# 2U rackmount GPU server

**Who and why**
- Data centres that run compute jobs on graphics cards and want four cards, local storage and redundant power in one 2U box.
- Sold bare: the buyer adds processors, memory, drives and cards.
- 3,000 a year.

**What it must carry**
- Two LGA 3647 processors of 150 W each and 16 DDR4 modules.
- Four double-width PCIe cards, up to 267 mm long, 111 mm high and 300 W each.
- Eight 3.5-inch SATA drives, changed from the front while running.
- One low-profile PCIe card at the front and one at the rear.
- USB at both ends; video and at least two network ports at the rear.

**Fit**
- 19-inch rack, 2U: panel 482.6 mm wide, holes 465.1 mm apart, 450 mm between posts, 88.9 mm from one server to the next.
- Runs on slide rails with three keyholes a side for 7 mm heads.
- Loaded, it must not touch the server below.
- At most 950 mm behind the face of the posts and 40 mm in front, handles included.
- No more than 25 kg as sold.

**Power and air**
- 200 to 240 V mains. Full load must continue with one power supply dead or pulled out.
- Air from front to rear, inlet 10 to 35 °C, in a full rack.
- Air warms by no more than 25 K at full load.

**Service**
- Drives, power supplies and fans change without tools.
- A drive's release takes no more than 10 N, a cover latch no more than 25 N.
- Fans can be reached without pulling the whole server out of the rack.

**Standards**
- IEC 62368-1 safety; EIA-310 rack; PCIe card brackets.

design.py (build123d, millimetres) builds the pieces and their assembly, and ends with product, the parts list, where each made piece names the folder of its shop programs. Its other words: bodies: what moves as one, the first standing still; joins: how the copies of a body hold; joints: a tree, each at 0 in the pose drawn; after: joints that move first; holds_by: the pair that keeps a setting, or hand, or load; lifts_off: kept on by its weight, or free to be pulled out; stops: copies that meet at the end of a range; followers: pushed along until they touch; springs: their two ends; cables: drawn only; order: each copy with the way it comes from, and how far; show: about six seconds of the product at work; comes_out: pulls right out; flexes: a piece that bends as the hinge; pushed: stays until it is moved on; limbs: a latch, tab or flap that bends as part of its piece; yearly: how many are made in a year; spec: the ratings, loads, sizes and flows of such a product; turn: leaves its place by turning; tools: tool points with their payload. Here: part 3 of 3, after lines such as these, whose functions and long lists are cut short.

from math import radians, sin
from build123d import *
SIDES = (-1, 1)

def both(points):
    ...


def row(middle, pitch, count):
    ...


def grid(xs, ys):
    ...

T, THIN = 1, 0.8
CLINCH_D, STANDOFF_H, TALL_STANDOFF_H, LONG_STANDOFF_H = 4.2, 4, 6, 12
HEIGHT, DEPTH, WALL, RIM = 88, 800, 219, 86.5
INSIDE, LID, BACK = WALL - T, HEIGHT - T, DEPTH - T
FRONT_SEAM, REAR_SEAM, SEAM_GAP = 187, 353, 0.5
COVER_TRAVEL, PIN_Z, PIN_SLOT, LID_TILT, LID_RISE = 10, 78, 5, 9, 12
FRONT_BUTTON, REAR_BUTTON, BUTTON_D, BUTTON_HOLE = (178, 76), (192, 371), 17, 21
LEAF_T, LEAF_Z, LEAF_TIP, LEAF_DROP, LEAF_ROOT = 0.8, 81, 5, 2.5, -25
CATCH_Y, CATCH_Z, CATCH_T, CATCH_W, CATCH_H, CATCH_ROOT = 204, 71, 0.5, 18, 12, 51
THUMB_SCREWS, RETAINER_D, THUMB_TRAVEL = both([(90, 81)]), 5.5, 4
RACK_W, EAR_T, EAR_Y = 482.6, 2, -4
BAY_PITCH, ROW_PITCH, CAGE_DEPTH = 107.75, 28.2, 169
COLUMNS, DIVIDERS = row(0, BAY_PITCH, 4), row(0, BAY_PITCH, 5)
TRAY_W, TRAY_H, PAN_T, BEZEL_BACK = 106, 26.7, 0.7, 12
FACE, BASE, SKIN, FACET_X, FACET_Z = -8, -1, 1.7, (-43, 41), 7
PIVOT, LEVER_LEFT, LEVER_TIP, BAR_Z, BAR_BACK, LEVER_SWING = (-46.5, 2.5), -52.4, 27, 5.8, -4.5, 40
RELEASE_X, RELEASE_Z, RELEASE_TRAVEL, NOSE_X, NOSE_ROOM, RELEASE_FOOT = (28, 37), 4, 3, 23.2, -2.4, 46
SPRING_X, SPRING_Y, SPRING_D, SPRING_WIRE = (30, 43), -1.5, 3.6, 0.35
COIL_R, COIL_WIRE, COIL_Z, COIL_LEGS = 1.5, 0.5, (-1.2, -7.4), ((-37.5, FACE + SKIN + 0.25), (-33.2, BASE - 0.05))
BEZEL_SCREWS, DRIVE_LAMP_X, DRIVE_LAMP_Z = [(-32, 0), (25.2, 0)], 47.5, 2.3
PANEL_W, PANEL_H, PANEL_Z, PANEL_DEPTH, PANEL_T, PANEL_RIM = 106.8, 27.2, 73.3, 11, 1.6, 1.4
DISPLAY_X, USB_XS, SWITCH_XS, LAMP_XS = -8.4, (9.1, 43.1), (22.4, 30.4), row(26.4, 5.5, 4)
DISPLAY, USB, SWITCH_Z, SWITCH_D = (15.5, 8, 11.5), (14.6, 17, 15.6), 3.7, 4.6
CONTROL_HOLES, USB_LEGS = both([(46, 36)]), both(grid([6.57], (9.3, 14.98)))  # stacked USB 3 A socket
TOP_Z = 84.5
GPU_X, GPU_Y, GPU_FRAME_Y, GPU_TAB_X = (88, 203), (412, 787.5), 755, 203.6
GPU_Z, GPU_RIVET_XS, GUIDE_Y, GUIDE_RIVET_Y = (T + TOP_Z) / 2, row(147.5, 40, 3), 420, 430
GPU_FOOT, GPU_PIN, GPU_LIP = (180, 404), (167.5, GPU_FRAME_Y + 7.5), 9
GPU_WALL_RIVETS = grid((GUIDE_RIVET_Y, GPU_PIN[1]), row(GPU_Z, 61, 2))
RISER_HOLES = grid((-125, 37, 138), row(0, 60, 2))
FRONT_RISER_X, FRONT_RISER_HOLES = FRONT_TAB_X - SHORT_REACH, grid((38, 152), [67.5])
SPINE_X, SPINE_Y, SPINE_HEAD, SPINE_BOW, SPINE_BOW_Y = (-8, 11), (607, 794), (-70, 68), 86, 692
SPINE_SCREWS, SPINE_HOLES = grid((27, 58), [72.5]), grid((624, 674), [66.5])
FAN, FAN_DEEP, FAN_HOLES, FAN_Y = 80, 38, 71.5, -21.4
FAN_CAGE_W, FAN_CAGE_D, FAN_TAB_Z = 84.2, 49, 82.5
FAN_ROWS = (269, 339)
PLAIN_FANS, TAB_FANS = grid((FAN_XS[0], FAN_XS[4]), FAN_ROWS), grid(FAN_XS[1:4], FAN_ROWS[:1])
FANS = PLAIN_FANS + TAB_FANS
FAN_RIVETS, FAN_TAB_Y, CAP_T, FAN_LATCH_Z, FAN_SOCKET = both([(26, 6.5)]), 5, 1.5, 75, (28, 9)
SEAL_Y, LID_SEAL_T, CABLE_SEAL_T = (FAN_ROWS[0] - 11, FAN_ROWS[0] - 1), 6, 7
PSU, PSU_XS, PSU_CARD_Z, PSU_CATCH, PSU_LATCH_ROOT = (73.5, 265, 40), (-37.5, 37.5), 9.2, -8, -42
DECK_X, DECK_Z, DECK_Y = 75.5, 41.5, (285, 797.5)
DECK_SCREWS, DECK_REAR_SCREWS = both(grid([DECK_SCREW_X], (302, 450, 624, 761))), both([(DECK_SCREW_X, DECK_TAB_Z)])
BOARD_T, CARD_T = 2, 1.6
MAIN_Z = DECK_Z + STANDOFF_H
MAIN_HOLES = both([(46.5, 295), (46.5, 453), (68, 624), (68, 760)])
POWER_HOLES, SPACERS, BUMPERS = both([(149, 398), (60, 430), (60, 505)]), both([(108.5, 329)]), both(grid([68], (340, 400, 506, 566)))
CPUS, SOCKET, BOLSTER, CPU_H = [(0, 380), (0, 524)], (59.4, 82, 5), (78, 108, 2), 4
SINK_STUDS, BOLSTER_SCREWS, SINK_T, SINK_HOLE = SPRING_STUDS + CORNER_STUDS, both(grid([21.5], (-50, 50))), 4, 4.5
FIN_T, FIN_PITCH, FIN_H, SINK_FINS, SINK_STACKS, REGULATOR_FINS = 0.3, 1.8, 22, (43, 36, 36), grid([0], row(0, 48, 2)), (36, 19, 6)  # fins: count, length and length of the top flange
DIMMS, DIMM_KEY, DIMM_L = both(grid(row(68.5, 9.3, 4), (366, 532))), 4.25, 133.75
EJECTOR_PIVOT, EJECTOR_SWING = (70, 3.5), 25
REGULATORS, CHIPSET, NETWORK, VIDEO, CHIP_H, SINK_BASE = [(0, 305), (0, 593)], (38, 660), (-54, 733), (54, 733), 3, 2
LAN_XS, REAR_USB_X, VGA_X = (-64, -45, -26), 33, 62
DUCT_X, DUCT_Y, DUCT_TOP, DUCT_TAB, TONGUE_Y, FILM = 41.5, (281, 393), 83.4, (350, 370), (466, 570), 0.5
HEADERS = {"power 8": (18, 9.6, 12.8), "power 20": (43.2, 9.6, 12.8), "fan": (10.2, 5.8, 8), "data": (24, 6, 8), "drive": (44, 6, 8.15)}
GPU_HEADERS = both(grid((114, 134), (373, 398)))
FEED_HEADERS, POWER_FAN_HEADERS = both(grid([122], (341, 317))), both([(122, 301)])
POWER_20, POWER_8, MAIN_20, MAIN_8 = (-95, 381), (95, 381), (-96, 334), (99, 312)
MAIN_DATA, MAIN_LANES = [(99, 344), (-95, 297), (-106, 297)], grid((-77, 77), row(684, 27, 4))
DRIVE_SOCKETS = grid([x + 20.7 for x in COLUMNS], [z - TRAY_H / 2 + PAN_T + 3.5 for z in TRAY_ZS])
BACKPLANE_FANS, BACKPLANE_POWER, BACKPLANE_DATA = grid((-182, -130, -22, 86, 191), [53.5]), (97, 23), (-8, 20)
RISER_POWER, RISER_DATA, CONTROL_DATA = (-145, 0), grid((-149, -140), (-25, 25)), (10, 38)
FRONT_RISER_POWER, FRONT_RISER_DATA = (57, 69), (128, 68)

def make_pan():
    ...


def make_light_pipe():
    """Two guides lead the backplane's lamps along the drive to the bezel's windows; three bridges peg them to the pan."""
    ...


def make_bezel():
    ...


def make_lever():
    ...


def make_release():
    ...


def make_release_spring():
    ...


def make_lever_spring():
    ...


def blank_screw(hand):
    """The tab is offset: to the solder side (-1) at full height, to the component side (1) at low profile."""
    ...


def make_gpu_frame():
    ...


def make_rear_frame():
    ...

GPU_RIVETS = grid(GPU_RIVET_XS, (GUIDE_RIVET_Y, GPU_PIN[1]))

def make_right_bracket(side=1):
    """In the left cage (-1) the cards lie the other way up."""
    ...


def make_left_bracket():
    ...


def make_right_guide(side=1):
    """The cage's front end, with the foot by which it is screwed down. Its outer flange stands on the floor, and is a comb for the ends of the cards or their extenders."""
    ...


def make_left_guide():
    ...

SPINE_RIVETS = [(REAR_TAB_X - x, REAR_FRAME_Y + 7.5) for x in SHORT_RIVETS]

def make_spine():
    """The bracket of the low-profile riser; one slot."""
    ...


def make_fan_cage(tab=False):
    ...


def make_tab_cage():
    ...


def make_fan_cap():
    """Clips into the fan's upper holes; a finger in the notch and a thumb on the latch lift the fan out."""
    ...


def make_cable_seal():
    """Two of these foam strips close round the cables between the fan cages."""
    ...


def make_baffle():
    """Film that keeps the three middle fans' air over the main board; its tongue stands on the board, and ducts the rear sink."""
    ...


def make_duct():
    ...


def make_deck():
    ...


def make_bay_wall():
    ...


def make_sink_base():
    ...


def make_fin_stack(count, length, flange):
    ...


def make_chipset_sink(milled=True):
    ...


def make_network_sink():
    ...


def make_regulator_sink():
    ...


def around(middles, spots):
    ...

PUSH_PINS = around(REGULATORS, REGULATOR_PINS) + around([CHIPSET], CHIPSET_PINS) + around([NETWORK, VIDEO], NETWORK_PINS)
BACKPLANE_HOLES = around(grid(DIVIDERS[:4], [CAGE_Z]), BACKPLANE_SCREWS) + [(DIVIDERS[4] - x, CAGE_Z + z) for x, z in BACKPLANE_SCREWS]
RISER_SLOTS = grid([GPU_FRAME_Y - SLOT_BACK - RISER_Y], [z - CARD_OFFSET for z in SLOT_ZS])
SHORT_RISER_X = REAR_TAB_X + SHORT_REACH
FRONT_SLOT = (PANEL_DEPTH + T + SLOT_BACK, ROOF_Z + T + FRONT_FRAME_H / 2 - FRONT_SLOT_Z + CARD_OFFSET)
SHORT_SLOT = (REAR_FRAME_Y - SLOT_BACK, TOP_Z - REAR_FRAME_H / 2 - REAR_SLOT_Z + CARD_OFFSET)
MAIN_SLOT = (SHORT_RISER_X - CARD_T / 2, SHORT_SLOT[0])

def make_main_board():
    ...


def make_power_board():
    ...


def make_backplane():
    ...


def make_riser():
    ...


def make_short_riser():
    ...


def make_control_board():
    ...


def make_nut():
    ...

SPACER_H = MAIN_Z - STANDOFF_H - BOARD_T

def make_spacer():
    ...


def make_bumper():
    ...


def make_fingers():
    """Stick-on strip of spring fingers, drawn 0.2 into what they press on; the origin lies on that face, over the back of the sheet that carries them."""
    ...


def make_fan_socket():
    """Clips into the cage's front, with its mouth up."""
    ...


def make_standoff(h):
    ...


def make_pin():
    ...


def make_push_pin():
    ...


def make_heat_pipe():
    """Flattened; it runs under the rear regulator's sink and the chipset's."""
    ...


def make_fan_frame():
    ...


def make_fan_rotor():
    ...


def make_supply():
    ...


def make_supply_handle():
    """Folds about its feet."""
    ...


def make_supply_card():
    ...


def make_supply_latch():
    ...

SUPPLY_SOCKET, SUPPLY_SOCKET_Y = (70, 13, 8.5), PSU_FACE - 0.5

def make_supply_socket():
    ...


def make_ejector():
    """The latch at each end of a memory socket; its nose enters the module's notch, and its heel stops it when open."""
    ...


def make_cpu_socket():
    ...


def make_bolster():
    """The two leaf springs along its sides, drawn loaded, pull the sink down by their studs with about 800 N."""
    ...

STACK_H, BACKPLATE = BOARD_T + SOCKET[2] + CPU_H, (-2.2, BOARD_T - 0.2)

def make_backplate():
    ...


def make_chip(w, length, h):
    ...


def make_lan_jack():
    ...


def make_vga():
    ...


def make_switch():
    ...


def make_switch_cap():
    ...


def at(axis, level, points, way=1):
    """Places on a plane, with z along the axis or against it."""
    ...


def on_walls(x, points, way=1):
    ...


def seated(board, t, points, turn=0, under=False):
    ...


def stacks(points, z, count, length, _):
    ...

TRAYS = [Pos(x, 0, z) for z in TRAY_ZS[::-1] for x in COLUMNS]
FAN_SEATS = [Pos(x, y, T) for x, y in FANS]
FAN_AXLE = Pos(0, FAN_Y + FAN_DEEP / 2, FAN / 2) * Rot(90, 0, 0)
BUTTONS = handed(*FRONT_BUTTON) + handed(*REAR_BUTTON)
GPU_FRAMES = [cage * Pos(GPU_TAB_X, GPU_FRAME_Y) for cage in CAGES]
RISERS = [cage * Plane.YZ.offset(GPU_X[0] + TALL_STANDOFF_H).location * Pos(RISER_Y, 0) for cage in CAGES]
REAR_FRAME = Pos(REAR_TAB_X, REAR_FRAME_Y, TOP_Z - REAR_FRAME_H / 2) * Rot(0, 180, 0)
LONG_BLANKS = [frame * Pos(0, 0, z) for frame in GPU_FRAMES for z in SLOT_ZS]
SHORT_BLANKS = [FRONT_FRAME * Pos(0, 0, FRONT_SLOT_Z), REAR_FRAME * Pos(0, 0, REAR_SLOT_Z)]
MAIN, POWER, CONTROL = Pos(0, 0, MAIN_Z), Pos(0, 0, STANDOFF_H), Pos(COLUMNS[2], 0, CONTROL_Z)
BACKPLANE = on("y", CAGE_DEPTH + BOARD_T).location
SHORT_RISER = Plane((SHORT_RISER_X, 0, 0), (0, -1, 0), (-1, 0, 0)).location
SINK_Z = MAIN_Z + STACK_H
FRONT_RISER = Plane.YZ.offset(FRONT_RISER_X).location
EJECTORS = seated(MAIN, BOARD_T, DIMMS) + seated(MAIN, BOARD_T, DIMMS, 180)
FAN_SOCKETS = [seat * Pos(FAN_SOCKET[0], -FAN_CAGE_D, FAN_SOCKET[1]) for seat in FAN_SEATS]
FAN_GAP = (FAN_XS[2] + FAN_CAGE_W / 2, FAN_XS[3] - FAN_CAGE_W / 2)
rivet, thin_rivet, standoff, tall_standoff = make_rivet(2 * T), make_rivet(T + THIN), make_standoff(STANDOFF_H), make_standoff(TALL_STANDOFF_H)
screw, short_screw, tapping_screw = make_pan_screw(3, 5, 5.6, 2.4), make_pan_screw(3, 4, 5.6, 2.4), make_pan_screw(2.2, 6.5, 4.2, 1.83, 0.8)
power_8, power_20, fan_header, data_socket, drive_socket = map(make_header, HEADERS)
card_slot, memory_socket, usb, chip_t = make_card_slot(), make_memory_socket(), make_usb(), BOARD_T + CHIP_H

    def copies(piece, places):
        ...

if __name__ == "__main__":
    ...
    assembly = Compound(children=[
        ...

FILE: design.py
        *copies(short_screw, [p * at("x", THIN, [blank_screw(hand)])[0] for hand, blanks in zip(SIDES, (LONG_BLANKS, SHORT_BLANKS)) for p in blanks]),  # Blank screw
        CONTROL * make_control_board(),  # Control board-1
        *copies(tall_standoff, seated(CONTROL, -TALL_STANDOFF_H, CONTROL_HOLES)),  # Control standoff
        *copies(screw, seated(CONTROL, CARD_T, CONTROL_HOLES)),  # Control screw
        *copies(make_chip(*DISPLAY), seated(CONTROL, CARD_T, [(DISPLAY_X, DISPLAY[1] / 2 + 0.2)])),  # Code display
        *copies(usb, seated(CONTROL, CARD_T, [(USB_XS[0], PANEL_T)])),  # USB 2 ports
        *copies(usb, seated(CONTROL, CARD_T, [(USB_XS[1], PANEL_T)]) + seated(MAIN, BOARD_T, [(REAR_USB_X, BACK - 1.2)], 180)),  # USB 3 ports
        *copies(make_switch(), seated(CONTROL, CARD_T, grid(SWITCH_XS, [0]))),  # Switch

        *copies(make_switch_cap(), seated(CONTROL, CARD_T, grid(SWITCH_XS, [0]))),  # Switch cap
        BACKPLANE * make_backplane(),  # Backplane-1
        *copies(screw, at("y", CAGE_DEPTH + BOARD_T, BACKPLANE_HOLES)),  # Backplane screw
        *copies(drive_socket, seated(BACKPLANE, BOARD_T, DRIVE_SOCKETS)),  # Drive socket
        *copies(make_pan(), TRAYS),  # Tray pan
        *copies(make_bezel(), TRAYS),  # Tray bezel
        *copies(make_lever(), TRAYS),  # Tray lever
        *copies(make_release(), TRAYS),  # Tray release
        *copies(make_light_pipe(), TRAYS),  # Light pipe
        *copies(make_pin(), [p * Pos(*PIVOT, -13) for p in TRAYS]),  # Pivot pin
        *copies(make_lever_spring(), TRAYS),  # Lever spring
        *copies(make_release_spring(), [p * at("x", SPRING_X[0], [(SPRING_Y, 0)])[0] for p in TRAYS]),  # Release spring

        *copies(tapping_screw, [p * q for p in TRAYS for q in at("y", BEZEL_BACK + PAN_T, BEZEL_SCREWS)]),  # Tray screw
        *copies(make_fingers(), [p * Pos(0, BEZEL_BACK + PAN_T, ROW_PITCH - TRAY_H / 2) for p in TRAYS] + [Pos(x, PANEL_DEPTH + T, LID) for x in COLUMNS[::3]]),  # Earth fingers
        *copies(make_fan_cage(), FAN_SEATS[:4]),  # Fan cage
        *copies(make_tab_cage(), FAN_SEATS[4:]),  # Fan cage with tab
        *copies(thin_rivet, at("z", 0, around(FANS, FAN_RIVETS), -1)),  # Fan cage rivet
        *copies(make_fan_socket(), FAN_SOCKETS),  # Fan socket
        *copies(make_cable_seal(), [Pos(x, sum(SEAL_Y) / 2, T) * Rot(0, 0, turn) for x, turn in zip(FAN_GAP, (0, 180))]),  # Cable seal
        *copies(make_fan_cap(), FAN_SEATS),  # Fan cap
        *copies(make_fan_frame(), [p * FAN_AXLE for p in FAN_SEATS]),  # Fan
        *copies(make_fan_rotor(), [p * FAN_AXLE for p in FAN_SEATS]),  # Fan rotor
        Location() * make_baffle(),  # Air baffle-1
        *copies(short_screw, at("z", T + FAN_TAB_Z + FILM, around(TAB_FANS, [(0, FAN_TAB_Y)]))),  # Baffle screw
        Location() * make_duct(),  # Air duct-1
        Location() * make_deck(),  # Deck-1
        Location() * make_bay_wall(),  # Bay wall-1
        *copies(short_screw, at("z", STANDOFF_H + T, DECK_SCREWS) + at("y", BACK, DECK_REAR_SCREWS)),  # Deck screw
        *copies(make_bumper(), at("z", DECK_Z + T, BUMPERS, -1)),  # Board bumper
        *copies(standoff, at("z", DECK_Z, MAIN_HOLES)),  # Deck standoff
        *copies(make_supply(), [Pos(x, BACK, T) for x in PSU_XS]),  # Power supply
        *copies(make_supply_card(), [Pos(x, BACK, T) for x in PSU_XS]),  # Supply board edge
        *copies(make_supply_handle(), [Pos(x, BACK, T) for x in PSU_XS]),  # Supply handle
        *copies(make_supply_latch(), [Pos(x, BACK, T) for x in PSU_XS]),  # Supply latch
        POWER * make_power_board(),  # Power board-1
        *copies(screw, seated(POWER, BOARD_T, POWER_HOLES)),  # Power board screw
        *copies(make_spacer(), seated(POWER, BOARD_T, SPACERS)),  # Board spacer
        *copies(make_supply_socket(), seated(POWER, BOARD_T, grid(PSU_XS, [SUPPLY_SOCKET_Y]))),  # Supply socket
        *copies(power_8, seated(POWER, BOARD_T, GPU_HEADERS) + seated(POWER, BOARD_T, FEED_HEADERS + [POWER_8], 90) + seated(MAIN, BOARD_T, [MAIN_8], 90)
                + seated(BACKPLANE, 0, [BACKPLANE_POWER], 90, True) + [p for r in RISERS for p in seated(r, CARD_T, [RISER_POWER], 90)]
                + seated(FRONT_RISER, 0, [FRONT_RISER_POWER], 0, True)),  # Power header
        *copies(power_20, seated(POWER, BOARD_T, [POWER_20], 90) + seated(MAIN, BOARD_T, [MAIN_20], 90)),  # Main header
        *copies(fan_header, seated(BACKPLANE, 0, BACKPLANE_FANS, 0, True) + seated(POWER, BOARD_T, POWER_FAN_HEADERS)),  # Fan header
        *copies(data_socket, seated(MAIN, BOARD_T, MAIN_DATA + MAIN_LANES, 90) + [p for r in RISERS for p in seated(r, CARD_T, RISER_DATA, 90)]
                + seated(BACKPLANE, 0, [BACKPLANE_DATA], 90, True) + seated(CONTROL, CARD_T, [CONTROL_DATA]) + seated(FRONT_RISER, 0, [FRONT_RISER_DATA], 0, True)),  # Data socket
        MAIN * make_main_board(),  # Main board-1
        *copies(screw, seated(MAIN, BOARD_T, MAIN_HOLES + SPACERS)),  # Main board screw
        *copies(memory_socket, seated(MAIN, BOARD_T, DIMMS[4:])),  # Memory socket
        *copies(memory_socket, seated(MAIN, BOARD_T, DIMMS[:4])),  # Inner memory socket
        *copies(make_ejector(), EJECTORS),  # Memory latch
        *copies(make_cpu_socket(), seated(MAIN, BOARD_T, CPUS)),  # Processor socket
        *copies(make_backplate(), seated(MAIN, 0, CPUS)),  # Socket backplate
        *copies(make_bolster(), seated(MAIN, BOARD_T, CPUS)),  # Bolster plate
        *copies(screw, seated(MAIN, BOARD_T + BOLSTER[2], around(CPUS, BOLSTER_SCREWS))),  # Bolster screw
        *copies(make_chip(56.5, 76, CPU_H), seated(MAIN, BOARD_T + SOCKET[2], CPUS)),  # Processor
        *copies(make_sink_base(), at("z", SINK_Z, CPUS)),  # Heat sink base
        *copies(make_fin_stack(*SINK_FINS), stacks(around(CPUS, SINK_STACKS), SINK_Z + SINK_T, *SINK_FINS)),  # Heat sink fins
        *copies(make_nut(), at("z", SINK_Z + SINK_T, around(CPUS, SINK_STUDS))),  # Heat sink nut
        *copies(make_chip(44, 22, CHIP_H), seated(MAIN, BOARD_T, REGULATORS)),  # Regulator
        *copies(make_regulator_sink(), seated(MAIN, chip_t, REGULATORS)),  # Regulator sink
        *copies(make_fin_stack(*REGULATOR_FINS), stacks(REGULATORS, MAIN_Z + chip_t + SINK_BASE, *REGULATOR_FINS)),  # Regulator fins
        *copies(make_chip(28, 34, CHIP_H), seated(MAIN, BOARD_T, [CHIPSET])),  # Chipset
        *copies(make_chipset_sink(), seated(MAIN, chip_t, [CHIPSET])),  # Chipset sink
        *copies(make_heat_pipe(), seated(MAIN, chip_t, [(0, 0)])),  # Heat pipe
        *copies(make_chip(17, 17, CHIP_H), seated(MAIN, BOARD_T, [NETWORK])),  # Network chip
        *copies(make_chip(19, 19, CHIP_H), seated(MAIN, BOARD_T, [VIDEO])),  # Video chip
        *copies(make_network_sink(), seated(MAIN, chip_t, [NETWORK, VIDEO])),  # Network sink
        *copies(make_push_pin(), seated(MAIN, chip_t + SINK_BASE, PUSH_PINS)),  # Push pin
        *copies(make_lan_jack(), seated(MAIN, BOARD_T, grid(LAN_XS, [BACK - 1.2]), 180)),  # Network jack
        *copies(make_vga(), seated(MAIN, BOARD_T, [(VGA_X, BACK - 1.2)], 180)),  # Video socket
        *copies(card_slot, [p for r in RISERS for p in seated(r, CARD_T, RISER_SLOTS)] + seated(SHORT_RISER, CARD_T, [(-SHORT_SLOT[0], SHORT_SLOT[1])], 180)
                + seated(MAIN, BOARD_T, [MAIN_SLOT], 90) + seated(FRONT_RISER, CARD_T, [FRONT_SLOT], 180)),  # Card slot
        Location() * make_left_bracket(),  # Left GPU bracket-1
        Location() * make_right_bracket(),  # Right GPU bracket-1
        Location() * make_left_guide(),  # Left GPU end-1
        Location() * make_right_guide(),  # Right GPU end-1
        *copies(make_gpu_frame(), GPU_FRAMES),  # GPU slot frame
        *copies(rivet, at("z", TOP_Z + T, [(side * x, y) for side in SIDES for x, y in GPU_RIVETS]) + on_walls(GPU_X[0], GPU_WALL_RIVETS, -1)),  # GPU cage rivet
        *copies(short_screw, at("z", STANDOFF_H + T, both([GPU_FOOT]))),  # GPU cage screw
        *copies(make_riser(), RISERS),  # GPU riser board
        *copies(tall_standoff, [p for r in RISERS for p in seated(r, -TALL_STANDOFF_H, RISER_HOLES)] + seated(FRONT_RISER, -TALL_STANDOFF_H, FRONT_RISER_HOLES)),  # Riser standoff
        *copies(screw, [p for r in RISERS for p in seated(r, CARD_T, RISER_HOLES)] + at("x", SHORT_RISER_X - CARD_T, SPINE_HOLES, -1)
                + seated(FRONT_RISER, CARD_T, FRONT_RISER_HOLES)),  # Riser screw
        Location() * make_spine(),  # Riser bracket-1
        REAR_FRAME * make_rear_frame(),  # Rear slot frame-1
        *copies(rivet, at("z", TOP_Z + T, SPINE_RIVETS)),  # Riser bracket rivet
        *copies(make_standoff(LONG_STANDOFF_H), at("x", SPINE_X[1], SPINE_HOLES, -1)),  # Long standoff
        SHORT_RISER * make_short_riser(),  # Short riser board-1
        *copies(short_screw, at("y", SPINE_Y[1] + T, SPINE_SCREWS)),  # Riser bracket screw
    ])


def each(name, *numbers):
    """Names of copies: 1 to n, or first to last."""
    return [f"{name}-{k}" for k in range(numbers[0] if len(numbers) > 1 else 1, numbers[-1] + 1)]


def made(material, finish, *names, **more):
    return {name: {"folder": name.lower().replace(" ", "_"), "material": material, "finish": finish, **more} for name in names}


def bought(name, material, finish, grams, **more):
    return {"bought": name, "material": material, "finish": finish, "grams": grams, **more}


def alike(entry, *names):
    return dict.fromkeys(names, entry)


def thread(male, d, pitch, start, end, x=0, y=0):
    return {"male": male, "d": d, "pitch": pitch, "from": [x, y, start], "to": [x, y, end]}


def rivet_for(grip):
    return bought(f"countersunk steel blind rivet 3.2, grip {grip}", "mild steel", "zinc steel", 0.2, set=True)


def joined(how, host, names):
    return [[name, host, how] for name in names]


def put(names, way=(0, 0, 1), travel=100, **more):
    return {"put": [names] if isinstance(names, str) else names, "from": way, "travel": travel, **more}


def moved(name, *path):
    return {"put": [name], "path": path}


def group(name, first, *steps):
    return {"group": name, "steps": [{"put": [first]}, *steps]}


def from_walls(names, way=1):
    half = len(names) // 2
    return [put(names[:half], (-way, 0, 0), 12), put(names[half:], (way, 0, 0), 12)]


def spot(place, *point):
    return tuple((place * Pos(*point)).position)


UP, DOWN, FRONT, REAR, LEFT, RIGHT = (0, 0, 1), (0, 0, -1), (0, -1, 0), (0, 1, 0), (-1, 0, 0), (1, 0, 0)
STEEL, PLASTIC = "galvanised steel DX51D", "PC-ABS V0"
BLOWER = "axial fan 80 x 80 x 38, 12 V 30 W 130 CFM 750 Pa, four-wire, with finger guards"
SUPPLY = "CRPS power supply 265 x 73.5 x 40, 100-240 V, 12 V 2200 W, with fan, fuse and C20 inlet"
CAPTIVE = "captive panel screw M3, self-clinching, knurled knob 12"
MEMORY = "DDR4 DIMM socket, 288 pins, with two latches"
SWITCH = "right-angle tactile switch 7 x 7 with round cap, 1.6 N"
SOLDERED = {
    "Main board-1": each("Memory socket", 12) + each("Inner memory socket", 4) + each("Processor socket", 2) + each("Regulator", 2) + each("Network jack", 3) + each("Data socket", 11)
    + ["Chipset-1", "Network chip-1", "Video chip-1", "Video socket-1", "USB 3 ports-2", "Card slot-10", "Power header-14", "Main header-2"],
    "Power board-1": each("Supply socket", 2) + each("Power header", 13) + each("Fan header", 6, 7) + ["Main header-1"],
    "Backplane-1": each("Drive socket", 8) + each("Fan header", 5) + ["Power header-15", "Data socket-20"],
    "Control board-1": each("Switch", 2) + ["Code display-1", "USB 2 ports-1", "USB 3 ports-1", "Data socket-21"],
    "GPU riser board-1": each("Card slot", 4) + ["Power header-16"] + each("Data socket", 12, 15),
    "GPU riser board-2": each("Card slot", 5, 8) + ["Power header-17"] + each("Data socket", 16, 19),
    "Short riser board-1": ["Card slot-9"],
    "Front riser board-1": ["Card slot-11", "Power header-18", "Data socket-22"]}
HANDS = ((1, "Left", LEFT, RIGHT), (2, "Right", RIGHT, LEFT))
LEAVES = list(zip(each("Front leaf", 2) + each("Rear leaf", 2), BUTTONS, 2 * [FRONT_BUTTON] + 2 * [REAR_BUTTON]))
TRAY_NUMBERS, FAN_NUMBERS = range(1, 9), range(1, 8)
FAN_CAGES = each("Fan cage", 4) + each("Fan cage with tab", 3)
CATCH_SWING, PSU_LATCH_SWING, THUMB_TURNS = 6, 2.5, THUMB_TRAVEL * 720
CAGE_WALLS = ["Left cage side-1", *each("Divider", 3), "Cage side-1"]
EJECTOR_HOSTS = 2 * (each("Inner memory socket", 4) + each("Memory socket", 12))


def leaf_swing(button):
    return round(LEAF_DROP / (WALL - button[0] - LEAF_ROOT + 2) / radians(1), 1)


REAR_FREE = {"thumb screw 1": THUMB_TURNS, "thumb screw 2": THUMB_TURNS, "button 3": leaf_swing(REAR_BUTTON), "button 4": leaf_swing(REAR_BUTTON)}
SIDE_FREE = {"side catch 1": CATCH_SWING, "side catch 2": CATCH_SWING}
LID_WAY = tuple(Vector(FRONT).rotate(Axis.X, -LID_RISE))


def tray_joints(k, place):
    release, lever = {f"release {k}": RELEASE_TRAVEL}, {f"lever {k}": LEVER_SWING}
    return [{"name": f"tray {k}", "type": "slide", "on": "frame", "moves": f"tray {k}", "at": spot(place, 0, 0, 0), "axis": FRONT, "range": [0, CAGE_DEPTH + 5],
             "comes_out": True, "after": release | lever},
            {"name": f"release {k}", "type": "slide", "on": f"tray {k}", "moves": f"release {k}", "at": spot(place, RELEASE_X[0], FACE, 0), "axis": RIGHT, "range": [0, RELEASE_TRAVEL]},
            {"name": f"lever {k}", "type": "hinge", "on": f"tray {k}", "moves": f"lever {k}", "at": spot(place, *PIVOT, 0), "axis": DOWN, "range": [0, LEVER_SWING],
             "after": release, "holds_by": [f"Tray release-{k}", f"Tray lever-{k}"]}]

def tray_steps(k):
    return group(f"tray {k}", f"Tray bezel-{k}", put(f"Lever spring-{k}", FRONT, 20), put(f"Tray lever-{k}", FRONT, 30), put(f"Pivot pin-{k}", UP, 30),
                 moved(f"Tray release-{k}", (RELEASE_TRAVEL, 0, 0), (0, 3.4, 0), (1.9, 0, 0), (0, 25, 0)), put(f"Release spring-{k}", REAR, 20),
                 group(f"pan {k}", f"Tray pan-{k}", moved(f"Light pipe-{k}", (-0.9, 0, 0), (0, 17, 0), (0, 0, 30))),
                 put(f"@pan {k}", REAR, 20), put(each("Tray screw", 2 * k - 1, 2 * k), REAR, 10), put(f"Earth fingers-{k}", REAR, 10))


def gpu_cage_steps(k, hand, outward, inward):
    board, four, six = f"GPU riser board-{k}", (4 * k - 3, 4 * k), (6 * k - 5, 6 * k)
    return [group(f"riser {k}", board, put(SOLDERED[board], outward, 20)),
            group(f"gpu cage {k}", f"{hand} GPU bracket-1", put(each("Riser standoff", *six), inward, 10), put([f"{hand} GPU end-1", f"GPU slot frame-{k}"], DOWN),
                  put(each("GPU cage rivet", *six), UP, 10), put(each("GPU cage rivet", 4 * k + 9, 4 * k + 12), inward, 10), moved(f"@riser {k}", (2 * outward[0], 0, 0), (0, 0, -100)),
                  put(each("Riser screw", *six), outward, 10), put(each("Long blank", *four), outward, 130), put(each("Blank screw", *four), outward, 10))]


def cable(d, finish, start, *way):
    return {"d": d, "finish": finish, "through": [["frame", *p] for p in (start, *way)]}


def plug(board, t, point, kind, under=False):
    """The mouth of a header, and the way out of it."""
    place = seated(board, t, [point], 0, under)[0]
    return spot(place, 0, 0, HEADERS[kind][2]), tuple((place * Pos(0, 0, 1)).position - place.position)


def into(*header):
    point, way = plug(*header)
    return point, tuple(-Vector(way))


def fan_cables(k, way, *onward):
    """The fan's lead to the socket on its cage, and that socket's lead to a board."""
    seat, socket, (length, w, h) = FAN_SEATS[k], FAN_SOCKETS[k], HEADERS["fan"]
    return [cable(1.6, f"{colour} plastic", (spot(seat, x - 28, FAN_Y - FAN_DEEP / 2, 69), FRONT), (spot(socket, x, -w / 2, h / 2), DOWN)) for colour, x in (("black", -1.27), ("red", 1.27))] + [
        cable(3, "black rubber", (spot(socket, way[0] * length / 2, -w / 2, 0), way), *onward)]

def riser_cables(side, riser, feed, sockets):
    """Power, and four cables of eight lanes each beside the memory, all through the cage's front end."""
    def through_end(x, end):
        return ((side * x, GUIDE_Y, end[0][2]), REAR), end

    return [cable(7, "yellow plastic", plug(POWER, BOARD_T, feed, "power 8"), ((side * 124, 375, 40), REAR), *through_end(124, into(riser, CARD_T, RISER_POWER, "power 8"))),
            *[cable(2.8, "black rubber", plug(MAIN, BOARD_T, start, "data"), ((side * 86.3, start[1] - 22, z), FRONT), ((side * 86.3, 412, z), FRONT), ((side * 98, 402, z), (side, 0, 0)),
                    *through_end(112 + 0.6 * (end[0] - RISER_DATA[0][0]), into(riser, CARD_T, end, "data"))) for start, end, z in zip(sockets, RISER_DATA, row(76, 3.2, 4))]]


def through_fan_gap(z):
    return [((sum(FAN_GAP) / 2, y, z), FRONT) for y in (FAN_ROWS[0], FAN_ROWS[0] - FAN_CAGE_D - 4)]


product = {
    "name": "2U rack server for four GPUs",
    "yearly": 3000,
    "pieces": {
        **made(STEEL, "zinc steel", "Tub", "Rear panel", "Wall post", "Box post", "Floor beam", "Front cover", "Middle cover", "Rear cover", "Cage floor", "Cage roof", "Cage side", "Left cage side", "Divider",
               "Tray pan", "Front slot frame", "Rear slot frame", "GPU slot frame", "Short blank", "Long blank", "Fan cage", "Fan cage with tab", "Deck", "Bay wall", "Riser bracket",
               "Left GPU bracket", "Right GPU bracket", "Left GPU end", "Right GPU end"),
        **made("steel DC01", "black paint", "Left ear", "Right ear"),
        **made("aluminium A380", "#d9d9dc paint", "Handle"),
        **made("stainless spring steel 301", "stainless steel", "Front leaf", "Rear leaf", "Side catch", "Lever spring", flexible=True),
        **made("spring steel", "steel", "Release spring"),
        **made("foam", "dark grey foam", "Lid seal", "Cable seal"),
        **made(PLASTIC, "black plastic", "Grille", "Cheek", "Control panel", "Tray bezel", "Fan cap"),
        **made("PBT-GF30 V0", "black plastic", "Tray lever"),
        **made(PLASTIC, "#2f78c4 plastic", "Tray release"),
        **made("PC V0", "clear", "Light pipe"),
        **made("ABS", "chrome", "Button"),
        **made("PC V0", "black plastic", "Air baffle", "Air duct"),
        **made("copper", "copper", "Heat sink base"),
        **made("aluminium 1050-H14", "nickel", "Heat sink fins", "Regulator fins"),
        **made("aluminium 6063-T6", "aluminium", "Chipset sink", "Network sink"),
        **made("aluminium 6063-T6", "nickel", "Regulator sink"),
        **made("FR4", "black plastic", "Main board", "Power board", "Backplane", "Control board", "GPU riser board", "Short riser board", "Front riser board"),
        **alike(rivet_for(2), "Floor rivet", "Wall rivet", "GPU cage rivet", "Riser bracket rivet"),
        **alike(rivet_for(1.8), "Leaf rivet", "Fan cage rivet"),
        **{name: bought(f"solid countersunk steel rivet 3.2, squeezed flush in a grip of {grip}", "mild steel", "zinc steel", grip / 10, set=True) for name, grip in (("Ear rivet", 3), ("Bay rivet", 2))},
        "Catch rivet": rivet_for(1.5),
        # Machine screws have a locking patch
        **alike({"bought": "ISO7045 M3x5"}, "Control screw", "Backplane screw", "Power board screw", "Main board screw", "Riser screw", "Bolster screw"),
        **alike({"bought": "ISO7045 M3x4"}, "Blank screw", "Baffle screw", "Deck screw", "GPU cage screw", "Riser bracket screw"),
        **alike({"bought": "TAPPING 2.2x6.5"}, "Panel screw", "Tray screw"),
        **alike({"bought": "STANDOFF M3x4"}, "Floor standoff", "Deck standoff"),
        **alike({"bought": "STANDOFF M3x6"}, "Control standoff", "Riser standoff"),
        "Long standoff": {"bought": "STANDOFF M3x12"},
        "Cover pin": bought("shoulder rivet 4.2 x 2, shank 3.3, set flush", "mild steel", "zinc steel", 0.3, set=True),
        "Button screw": {"bought": "TAPPING 2.2x6"},
        "Handle screw": {"bought": "ISO10642 M4x10"},
        "Heat sink nut": {"bought": "ISO4032 M4"},
        "Board spacer": bought("hexagon spacer M3 x 39.5, male and female", "brass", "nickel", 8, threads=[thread(True, 3, 0.5, 0, -5), thread(False, 3, 0.5, SPACER_H, SPACER_H - 6)]),
        "Board bumper": {"bought": "FOOT 8x3"},
        "Earth fingers": bought("stick-on EMI spring finger strip 76 x 0.1", "stainless spring steel 301", "stainless steel", 0.5, flexible=True),
        "Fan socket": bought("snap-in fan socket, 4 pins, pitch 2.54, on a lead", "PA6 V0", "#ece8dc plastic", 1),
        "Pivot pin": bought("knurled pin 2 x 26, straight knurl at one end", "stainless steel 303", "stainless steel", 0.65),
        "Rail stud": bought("keyhole shoulder rivet, shank 4.2, head 7", "mild steel", "zinc steel", 0.9, set=True),
        "Thumb screw": bought(CAPTIVE, "mild steel", "nickel", 3.5, threads=[thread(True, 3, 0.5, 0, -THUMB_TRAVEL)]),
        "Screw retainer": bought(CAPTIVE, "mild steel", "nickel", 1.5),
        "Push pin": bought("nylon push pin 3 with spring, for heat sinks", "PA6", "black plastic", 0.2, flexible=True),
        "Fan": bought(BLOWER, "PBT-GF30", "black plastic", 110),
        "Fan rotor": bought(BLOWER, "PBT-GF30", "dark grey plastic", 70),
        "Power supply": bought(SUPPLY, "steel", "zinc steel", 1100),
        "Supply board edge": bought(SUPPLY, "FR4", "gold", 3),
        "Supply handle": bought(SUPPLY, "steel", "black plastic", 9),
        "Supply latch": bought(SUPPLY, "spring steel", "steel", 4, flexible=True),
        "Supply socket": bought("CRPS card edge socket 2 x 25, right angle, 200 A", "PBT-GF30 V0", "black plastic", 14),
        "Power header": bought("power header 2 x 4, pitch 4.2, 9 A a pin", "PA6 V0", "#e6d8a0 plastic", 3),
        "Main header": bought("power header 2 x 10, pitch 4.2, 9 A a pin", "PA6 V0", "#ece8dc plastic", 7),
        "Fan header": bought("fan header, 4 pins, pitch 2.54", "PA6 V0", "#ece8dc plastic", 0.5),
        "Data socket": bought("SlimSAS cable socket, 8 lanes, vertical", "PBT-GF30 V0", "dark grey plastic", 2),
        "Drive socket": bought("SATA backplane socket, vertical, 22 pins", "PBT-GF30 V0", "black plastic", 3),
        "Card slot": bought("PCIe x16 card edge socket, 164 contacts", "PBT-GF30 V0", "#ece8dc plastic", 9),
        "Memory socket": bought(MEMORY, "PBT-GF30 V0", "#1f3fa8 plastic", 9),
        "Inner memory socket": bought(MEMORY, "PBT-GF30 V0", "black plastic", 9),
        "Memory latch": bought(MEMORY, "PBT-GF30 V0", "#ece8dc plastic", 0.7),
        "Processor socket": bought("LGA 3647 socket", "PBT-GF30 V0", "black plastic", 30),
        "Bolster plate": bought("LGA 3647 bolster plate with two load springs and four M4 studs", "stainless steel 304", "stainless steel", 75,
                                threads=[thread(True, 4, 0.7, SOCKET[2] + CPU_H + 1, SOCKET[2] + CPU_H + SINK_T + 5, *p) for p in SINK_STUDS]),
        "Socket backplate": bought("LGA 3647 backplate with four M3 posts", "steel", "nickel", 125, threads=[thread(False, 3, 0.5, *BACKPLATE[::-1], *p) for p in BOLSTER_SCREWS]),
        "Processor": bought("processor chip LGA 3647, 150 W", "copper", "nickel", 110, prop=True),
        "Regulator": bought("multiphase regulator module chip, 12 V to 1.8 V 90 A, 9 W", "epoxy", "black plastic", 12),
        "Chipset": bought("chipset chip BGA 34 x 28, 15 W", "epoxy", "black plastic", 6),
        "Network chip": bought("network controller chip BGA 17 x 17, 1.8 W", "epoxy", "black plastic", 2),
        "Video chip": bought("video controller chip BGA 19 x 19 with built-in memory, PCIe x1, 1.5 W", "epoxy", "black plastic", 2),
        "Heat pipe": bought("heat pipe 6 x 45, flattened to 2", "copper", "nickel", 3),
        "Network jack": bought("RJ45 jack with magnetics", "brass", "nickel", 6, inside="black plastic"),
        "Video socket": bought("VGA socket, D-sub 15, right angle", "PBT-GF30 V0", "#1f3fa8 plastic", 8),
        "USB 2 ports": bought("stacked USB 2.0 A sockets", "brass", "nickel", 5, inside="black plastic"),
        "USB 3 ports": bought("stacked USB 3.0 A sockets", "brass", "nickel", 5, inside="#1e8fe0 plastic"),
        "Code display": bought("two-digit LED display, right angle, with driver, 5 V", "epoxy", "light grey plastic", 2),
        "Switch": bought(SWITCH, "PA6", "black plastic", 0.6),
        "Switch cap": bought(SWITCH, "ABS", "#d9d9dc plastic", 0.2)},
    "bodies": {
        "frame": ["Tub-1"],
        "front cover": ["Front cover-1"] + each("Cover pin", 4) + each("Front leaf", 2) + each("Leaf rivet", 6) + each("Button", 2) + each("Button screw", 2),
        "middle cover": ["Middle cover-1", "Lid seal-1"] + each("Cover pin", 5, 8),
        "rear cover": ["Rear cover-1"] + each("Cover pin", 9, 12) + each("Rear leaf", 2) + each("Leaf rivet", 7, 12) + each("Button", 3, 4) + each("Button screw", 3, 4) + each("Screw retainer", 2),
        **{f"tray {k}": [f"{name}-{k}" for name in ("Tray pan", "Tray bezel", "Light pipe", "Pivot pin", "Lever spring", "Release spring", "Earth fingers")] + each("Tray screw", 2 * k - 1, 2 * k) for k in TRAY_NUMBERS},
        **{f"supply {k}": [f"Power supply-{k}", f"Supply board edge-{k}"] for k in (1, 2)},
        **{f"{body} {k}": [f"{name}-{k}"] for body, name, count in (("lever", "Tray lever", 8), ("release", "Tray release", 8), ("rotor", "Fan rotor", 7), ("supply handle", "Supply handle", 2),
                                                                   ("supply latch", "Supply latch", 2), ("thumb screw", "Thumb screw", 2), ("switch", "Switch cap", 2),
                                                                   ("memory latch", "Memory latch", 32)) for k in range(1, count + 1)}},
    "joins": [
        *joined("weld", "Tub-1", each("Wall post", 2) + each("Box post", 2) + ["Floor beam-1"]),  # spot and plug welds
        *[j for host in ("Cage floor-1", "Cage roof-1") for j in joined("weld", host, CAGE_WALLS)],  # spot welds
        *[[f"Light pipe-{k}", f"Tray pan-{k}", "glue"] for k in TRAY_NUMBERS],  # adhesive tape under its bridges
        *[[f"Earth fingers-{k}", host, "glue"] for k, host in enumerate(each("Tray pan", 8) + 2 * ["Cage roof-1"], 1)],  # conductive tape
        ["Lid seal-1", "Middle cover-1", "glue"], *[[f"Cable seal-{k}", FAN_CAGES[4 + k], "glue"] for k in (1, 2)],
        *joined("glue", "Deck-1", each("Board bumper", 8)),
        *joined("press", "Rear cover-1", each("Screw retainer", 2)),
        *joined("stake", "Tub-1", each("Rail stud", 6)),
        *joined("press", "Tub-1", each("Floor standoff", 20)),
        *joined("press", "Deck-1", each("Deck standoff", 8)),
        *joined("press", "Cage roof-1", each("Control standoff", 2) + each("Riser standoff", 13, 14)),
        *joined("press", "Riser bracket-1", each("Long standoff", 2)),
        *[j for k, hand, _, _ in HANDS for j in joined("press", f"{hand} GPU bracket-1", each("Riser standoff", 6 * k - 5, 6 * k))],
        *[j for k, name in enumerate(("Front", "Middle", "Rear")) for j in joined("stake", f"{name} cover-1", each("Cover pin", 4 * k + 1, 4 * k + 4))],
        *[[f"Pivot pin-{k}", f"Tray bezel-{k}", "press"] for k in TRAY_NUMBERS],
        *[j for k, cage in zip(FAN_NUMBERS, FAN_CAGES) for j in joined("snap", f"Fan cap-{k}", [f"Fan-{k}", cage])],
        *[[f"Fan socket-{k}", cage, "snap"] for k, cage in zip(FAN_NUMBERS, FAN_CAGES)],
        *[j for board, names in SOLDERED.items() for j in joined("solder", board, names)],
        *[j for k in (1, 2) for j in joined("solder", f"Heat sink base-{k}", each("Heat sink fins", 2 * k - 1, 2 * k))],
        *[[f"Regulator fins-{k}", f"Regulator sink-{k}", "solder"] for k in (1, 2)],
        *joined("glue", "Heat pipe-1", ["Regulator sink-2", "Chipset sink-1"]),  # thermal epoxy
        *joined("snap", "Main board-1", each("Push pin", 10))],
    "joints": [
        *[j for k, place in enumerate(TRAYS, 1) for j in tray_joints(k, place)],
        *[{"name": f"fan {k}", "type": "hinge", "on": "frame", "moves": f"rotor {k}", "at": spot(p * FAN_AXLE, 0, 0, 0), "axis": REAR} for k, p in enumerate(FAN_SEATS, 1)],
        *[{"name": f"memory latch {k}", "type": "hinge", "on": "frame", "moves": f"memory latch {k}", "at": spot(p, 0, *EJECTOR_PIVOT), "axis": (LEFT, RIGHT)[k > len(DIMMS)],
           "range": [0, EJECTOR_SWING], "holds_by": [socket, f"Memory latch-{k}"]} for k, (p, socket) in enumerate(zip(EJECTORS, EJECTOR_HOSTS), 1)],
        *[{"name": f"supply {k}", "type": "slide", "on": "frame", "moves": f"supply {k}", "at": (x, BACK, T + PSU[2] / 2), "axis": REAR, "range": [0, PSU[1] + 15],
           "comes_out": True, "after": {f"supply latch {k}": PSU_LATCH_SWING}} for k, x in enumerate(PSU_XS, 1)],
        *[{"name": f"supply latch {k}", "type": "hinge", "on": f"supply {k}", "moves": f"supply latch {k}", "at": (x + PSU[0] / 2 - 0.4, BACK + PSU_LATCH_ROOT, T + PSU[2] / 2),
           "axis": UP, "range": [0, PSU_LATCH_SWING], "flexes": f"Supply latch-{k}"} for k, x in enumerate(PSU_XS, 1)],
        *[{"name": f"supply handle {k}", "type": "hinge", "on": f"supply {k}", "moves": f"supply handle {k}", "at": (x + 4.5, BACK + 2.05, T + PSU[2] / 2), "axis": UP, "range": [0, 90]}
          for k, x in enumerate(PSU_XS, 1)],
        *[{"name": f"switch {k}", "type": "slide", "on": "frame", "moves": f"switch {k}", "at": spot(CONTROL, x, 0, CARD_T + SWITCH_Z), "axis": REAR, "range": [0, 0.3]}
          for k, x in enumerate(SWITCH_XS, 1)],
        *[{"name": f"thumb screw {k}", "type": "screw", "on": "rear cover", "moves": f"thumb screw {k}", "at": (x, BACK, z), "axis": REAR, "pitch": 0.5, "range": [0, THUMB_TURNS]}
          for k, (x, z) in enumerate(THUMB_SCREWS, 1)],
        {"name": "front cover", "type": "slide", "on": "frame", "moves": "front cover", "at": (0, FRONT_BUTTON[1], PIN_Z), "axis": FRONT, "range": [0, COVER_TRAVEL], "lifts_off": True,
         "after": {"button 1": leaf_swing(FRONT_BUTTON), "button 2": leaf_swing(FRONT_BUTTON)}},
        {"name": "rear cover", "type": "slide", "on": "frame", "moves": "rear cover", "at": (0, REAR_BUTTON[1], PIN_Z), "axis": REAR, "range": [0, COVER_TRAVEL], "lifts_off": True, "after": REAR_FREE},
        {"name": "middle cover", "type": "turn-slide", "on": "frame", "moves": "middle cover", "at": (0, REAR_SEAM + SEAM_GAP / 2, LID), "axis": LID_WAY, "about": LEFT,
         "range": {"turn": [0, LID_TILT], "slide": [0, 170]}, "comes_out": True, "after": SIDE_FREE | {"middle cover.turn": LID_TILT}, "holds_by": "hand"}],
    "followers": [{"joint": f"tray {k}", "between": [f"Tray lever-{k}", divider], "pushed": True} for k, divider in zip(TRAY_NUMBERS, 2 * CAGE_WALLS[:4])],
    "limbs": [
        *[{"name": f"button {k}", "of": leaf, "box": [(LEAF_ROOT - 2, -13, LEAF_Z - 2), (45, 13, HEIGHT)], "at": spot(place, LEAF_ROOT - 2, 0, LID - LEAF_T / 2),
           "axis": (FRONT, REAR)[1 - k % 2], "range": [0, leaf_swing(button)], "with": [f"Button-{k}", f"Button screw-{k}"]} for k, (leaf, place, button) in enumerate(LEAVES, 1)],
        *[{"name": f"side catch {k}", "of": f"Side catch-{k}", "box": [(-1, -16, CATCH_ROOT + 1), (3, 16, CATCH_Z + CATCH_H)], "at": (side * (INSIDE - CATCH_T / 2), CATCH_Y, CATCH_ROOT + 1),
           "axis": (0, -side, 0), "range": [0, CATCH_SWING]} for k, side in enumerate(SIDES, 1)]],
    "stops": [
        *[{"joint": f"lever {k}", "at": LEVER_SWING, "between": [f"Tray lever-{k}", f"Tray bezel-{k}"]} for k in TRAY_NUMBERS],
        *[{"joint": f"release {k}", "at": RELEASE_TRAVEL, "between": [f"Tray release-{k}", f"Tray bezel-{k}"]} for k in TRAY_NUMBERS],
        {"joint": "front cover", "at": COVER_TRAVEL, "between": ["Cover pin-1", "Tub-1"]},
        {"joint": "rear cover", "at": COVER_TRAVEL, "between": ["Cover pin-9", "Tub-1"]}],
    "springs": [
        *[{"copy": f"Release spring-{k}", "from": [f"release {k}", spot(p, SPRING_X[0], SPRING_Y, 0)], "to": [f"tray {k}", spot(p, SPRING_X[1], SPRING_Y, 0)]} for k, p in enumerate(TRAYS, 1)],
        *[{"copy": f"Lever spring-{k}", "from": [f"lever {k}", spot(p, *COIL_LEGS[0], COIL_Z[0])], "to": [f"tray {k}", spot(p, *COIL_LEGS[1], COIL_Z[1])]} for k, p in enumerate(TRAYS, 1)]],

    "cables": [
        *[c for k, header in zip((0, 4, 5, 6, 2), BACKPLANE_FANS) for c in fan_cables(k, LEFT, into(BACKPLANE, 0, header, "fan", True))],
        *[c for k, way, header in zip((1, 3), (RIGHT, LEFT), POWER_FAN_HEADERS) for c in fan_cables(k, way, ((-134 * way[0], 286, 20), way), into(POWER, BOARD_T, header, "fan"))],
        cable(12, "yellow plastic", plug(POWER, BOARD_T, POWER_20, "power 20"), ((MAIN_20[0], 364, 70), FRONT), into(MAIN, BOARD_T, MAIN_20, "power 20")),
        cable(8, "yellow plastic", plug(POWER, BOARD_T, POWER_8, "power 8"), ((110, 358, 68), FRONT), ((110, 330, 72), FRONT), into(MAIN, BOARD_T, MAIN_8, "power 8")),
        cable(8, "yellow plastic", plug(POWER, BOARD_T, FEED_HEADERS[3], "power 8"), ((120, 295, 32), FRONT), ((100, 277, 26), LEFT), ((58, 277, 22), LEFT), *through_fan_gap(20),
              into(BACKPLANE, 0, BACKPLANE_POWER, "power 8", True)),
        *[c for parts in zip(SIDES, RISERS, FEED_HEADERS, (MAIN_LANES[:4], MAIN_LANES[4:])) for c in riser_cables(*parts)],
        cable(4, "black rubber", plug(MAIN, BOARD_T, MAIN_DATA[0], "data"), ((92, 320, 78), FRONT), ((66, 282, 74), LEFT), *through_fan_gap(74), ((60, 60, 81), FRONT),
              into(CONTROL, CARD_T, CONTROL_DATA, "data")),
        cable(4, "black rubber", plug(MAIN, BOARD_T, MAIN_DATA[1], "data"), ((-70, 277, 62), RIGHT), ((30, 277, 54), RIGHT), *through_fan_gap(45),
              into(BACKPLANE, 0, BACKPLANE_DATA, "data", True)),
        cable(5, "yellow plastic", plug(POWER, BOARD_T, FEED_HEADERS[2], "power 8"), ((-120, 295, 32), FRONT), ((-100, 277, 32), RIGHT), ((30, 277, 32), RIGHT), *through_fan_gap(32),
              ((0, 203, 68), LEFT), ((-116, 165, 72), FRONT), ((-116, 75, 70), FRONT), into(FRONT_RISER, 0, FRONT_RISER_POWER, "power 8", True)),
        cable(4, "black rubber", plug(MAIN, BOARD_T, MAIN_DATA[2], "data"), ((-80, 277, 70), RIGHT), ((30, 277, 62), RIGHT), *through_fan_gap(60),
              ((0, 198, 76), LEFT), ((-107, 165, 78), FRONT), into(FRONT_RISER, 0, FRONT_RISER_DATA, "data", True))],
    "order": [
        group("control", "Control board-1", put(SOLDERED["Control board-1"] + each("Switch cap", 2), UP, 20)),
        group("backplane", "Backplane-1", put(each("Drive socket", 8), FRONT, 15), put(SOLDERED["Backplane-1"][8:], REAR, 15)),
        group("front riser", "Front riser board-1", put("Card slot-11", RIGHT, 15), put(SOLDERED["Front riser board-1"][1:], LEFT, 15)),
        group("drive cage", "Cage floor-1", put(CAGE_WALLS),
              group("roof", "Cage roof-1", put(each("Control standoff", 2), DOWN, 10), put(each("Riser standoff", 13, 14), LEFT, 10),
                    put("Front slot frame-1"), put(each("Bay rivet", 3), DOWN, 8)), put("@roof"),
              put("Short blank-1", UP, 30), put("Blank screw-9", RIGHT, 6), put("@front riser", UP, 30), put(each("Riser screw", 15, 16), RIGHT, 10),
              moved("@control", (0, 11, 0), (0, 0, 2), (0, 4, 0), (0, 0, 40)), put(each("Control screw", 2), UP, 10), put(each("Grille", 2) + each("Cheek", 2) + ["Control panel-1"], FRONT, 20),
              put(each("Panel screw", 8), REAR, 8), put(each("Earth fingers", 9, 10), REAR, 10), put("@backplane", REAR, 30), put(each("Backplane screw", 10), REAR, 10)),
        *[group(f"ear {k}", f"{hand} ear-1", put(f"Handle-{k}", FRONT, 10), put([f"Handle screw-{k}", f"Handle screw-{k + 2}"], REAR, 12)) for k, hand, _, _ in HANDS],
        group("power board", "Power board-1", put(SOLDERED["Power board-1"], UP, 20)),
        group("deck", "Deck-1", put(each("Deck standoff", 8), DOWN, 10), put(each("Board bumper", 8), UP, 10)),
        *[group(f"regulator sink {k}", f"Regulator sink-{k}", put(f"Regulator fins-{k}", UP, 10)) for k in (1, 2)],
        group("main board", "Main board-1", put(SOLDERED["Main board-1"] + each("Memory latch", 32), UP, 25), put(each("Socket backplate", 2), DOWN, 20),
              put(each("Bolster plate", 2), UP, 20), put(each("Bolster screw", 8), UP, 10),
              group("piped sinks", "Heat pipe-1", put("@regulator sink 2", UP, 10), put("Chipset sink-1", UP, 10)), put("@piped sinks", UP, 20),
              put("@regulator sink 1", UP, 20), put(each("Network sink", 2), UP, 20), put(each("Push pin", 10), UP, 20)),
        *[group(f"heat sink {k}", f"Heat sink base-{k}", put(each("Heat sink fins", 2 * k - 1, 2 * k), UP, 10)) for k in (1, 2)],
        *[group(f"fan {k}", f"Fan cap-{k}", put([f"Fan-{k}", f"Fan rotor-{k}"], DOWN, 20)) for k in FAN_NUMBERS],

        *[step for hand in HANDS for step in gpu_cage_steps(*hand)],
        group("short riser", "Short riser board-1", put("Card slot-9", LEFT, 15)),
        group("riser bracket", "Riser bracket-1", put(each("Long standoff", 2), RIGHT, 15), put("Rear slot frame-1", DOWN, 20), put(each("Riser bracket rivet", 3), UP, 8),
              put("@short riser", LEFT), put(each("Riser screw", 13, 14), LEFT, 10), put("Short blank-2", DOWN, 30), put("Blank screw-10", LEFT, 10)),
        *[tray_steps(k) for k in TRAY_NUMBERS],
        *[group(f"{name.lower()} cover", f"{name} cover-1", *from_walls(each("Cover pin", pin, pin + 3), -1), put(each(f"{name} leaf", 2), DOWN, 20), put(each("Leaf rivet", 3 * k - 2, 3 * k + 3), UP, 8),
                put(each("Button", k, k + 1), UP, 15), put(each("Button screw", k, k + 1), DOWN, 10)) for name, pin, k in (("Front", 1, 1), ("Rear", 9, 3))],
        group("middle cover", "Middle cover-1", *from_walls(each("Cover pin", 5, 8), -1), put("Lid seal-1", DOWN, 10)),
        {"put": ["Tub-1"]}, put(each("Wall post", 2) + each("Box post", 2) + ["Floor beam-1"]), *from_walls(each("Rail stud", 6)), put(each("Floor standoff", 20), DOWN, 10),
        put("@ear 1", FRONT, 60), put("@ear 2", FRONT, 60), *from_walls(each("Ear rivet", 6)), put("@drive cage"),
        put(each("Floor rivet", 4), DOWN, 8), *from_walls(each("Wall rivet", 4)),
        put("Side catch-1", RIGHT, 10), put("Side catch-2", LEFT, 10), *from_walls(each("Catch rivet", 4)),
        *[group(f"fan cage {k}", cage, put(f"Fan socket-{k}", FRONT, 10)) for k, cage in zip(FAN_NUMBERS, FAN_CAGES)],
        *[put(f"@fan cage {k}") for k in FAN_NUMBERS], put(each("Fan cage rivet", 14), DOWN, 8), put("Cable seal-1"), put("Cable seal-2"),
        put("@power board"), put(each("Power board screw", 6) + each("Board spacer", 2), UP, 10), put("Bay wall-1"), put("@deck"), put(each("Deck screw", 8), UP, 10),
        put("@main board"), put(each("Main board screw", 10), UP, 10),
        put("Rear panel-1", REAR, 45), put(each("Floor rivet", 5, 8), DOWN, 8), *from_walls(each("Wall rivet", 5, 8)), put(each("Deck screw", 9, 10), REAR, 10),
        put(each("Processor", 2)), put("@heat sink 1"), put("@heat sink 2"), put(each("Heat sink nut", 8), UP, 30), put("Air duct-1"),
        *[put(f"@fan {k}") for k in FAN_NUMBERS], put("@gpu cage 1"), put("@gpu cage 2"), put(each("GPU cage screw", 2), UP, 10),
        put("@riser bracket"), put(each("Riser bracket screw", 2), REAR, 10), put("Air baffle-1"), put(each("Baffle screw", 3), UP, 10),
        put([c for name in ("Power supply", "Supply board edge", "Supply handle", "Supply latch") for c in each(name, 2)], REAR, PSU[1] + 15),
        *[put([f"@tray {k}" for k in ks], FRONT, CAGE_DEPTH + 5) for ks in (TRAY_NUMBERS[4:], TRAY_NUMBERS[:4])],
        moved("@front cover", (0, -COVER_TRAVEL, 0), (0, 0, 30)), put("@middle cover", UP, 30), moved("@rear cover", (0, COVER_TRAVEL, 0), (0, 0, 30)),
        put(each("Screw retainer", 2) + each("Thumb screw", 2), REAR, 15)],
    "show": [
        {"move": {"switch 2": 0.3}, "seconds": 0.3}, {"light": True, "move": {"switch 2": 0}, "seconds": 0.3},
        {"move": {"release 3": RELEASE_TRAVEL}, "seconds": 0.4}, {"move": {"lever 3": LEVER_SWING}, "seconds": 0.5}, {"move": {"tray 3": 130}, "seconds": 1},
        {"move": SIDE_FREE, "seconds": 0.3}, {"move": {"middle cover.turn": LID_TILT}, "seconds": 0.6}, {"move": {"middle cover.slide": 170}, "seconds": 1},
        {"move": {f"fan {k}": 1440 for k in FAN_NUMBERS}, "seconds": 1.5, "steady": True}],
    "spec": {
        "size": [RACK_W, None, HEIGHT], "volts": 230, "watts": 2000,
        "mates": [["Left ear-1", "rack 19 2U"], ["Tray pan-1", "drive 3.5 bay"], ["Power supply-1", "CRPS"], ["Deck-1", "CRPS bay"], ["Fan-1", "fan 80"],
                  ["Long blank-1", "PCIe bracket"], ["Network jack-1", "RJ45 jack"]],
        "swap": {"pull": FRONT, "grip": "Tray lever-1", "release": "release 1", "tools": False},
        "air": {"in": FRONT, "watts": 2000, "rise": 20}}}
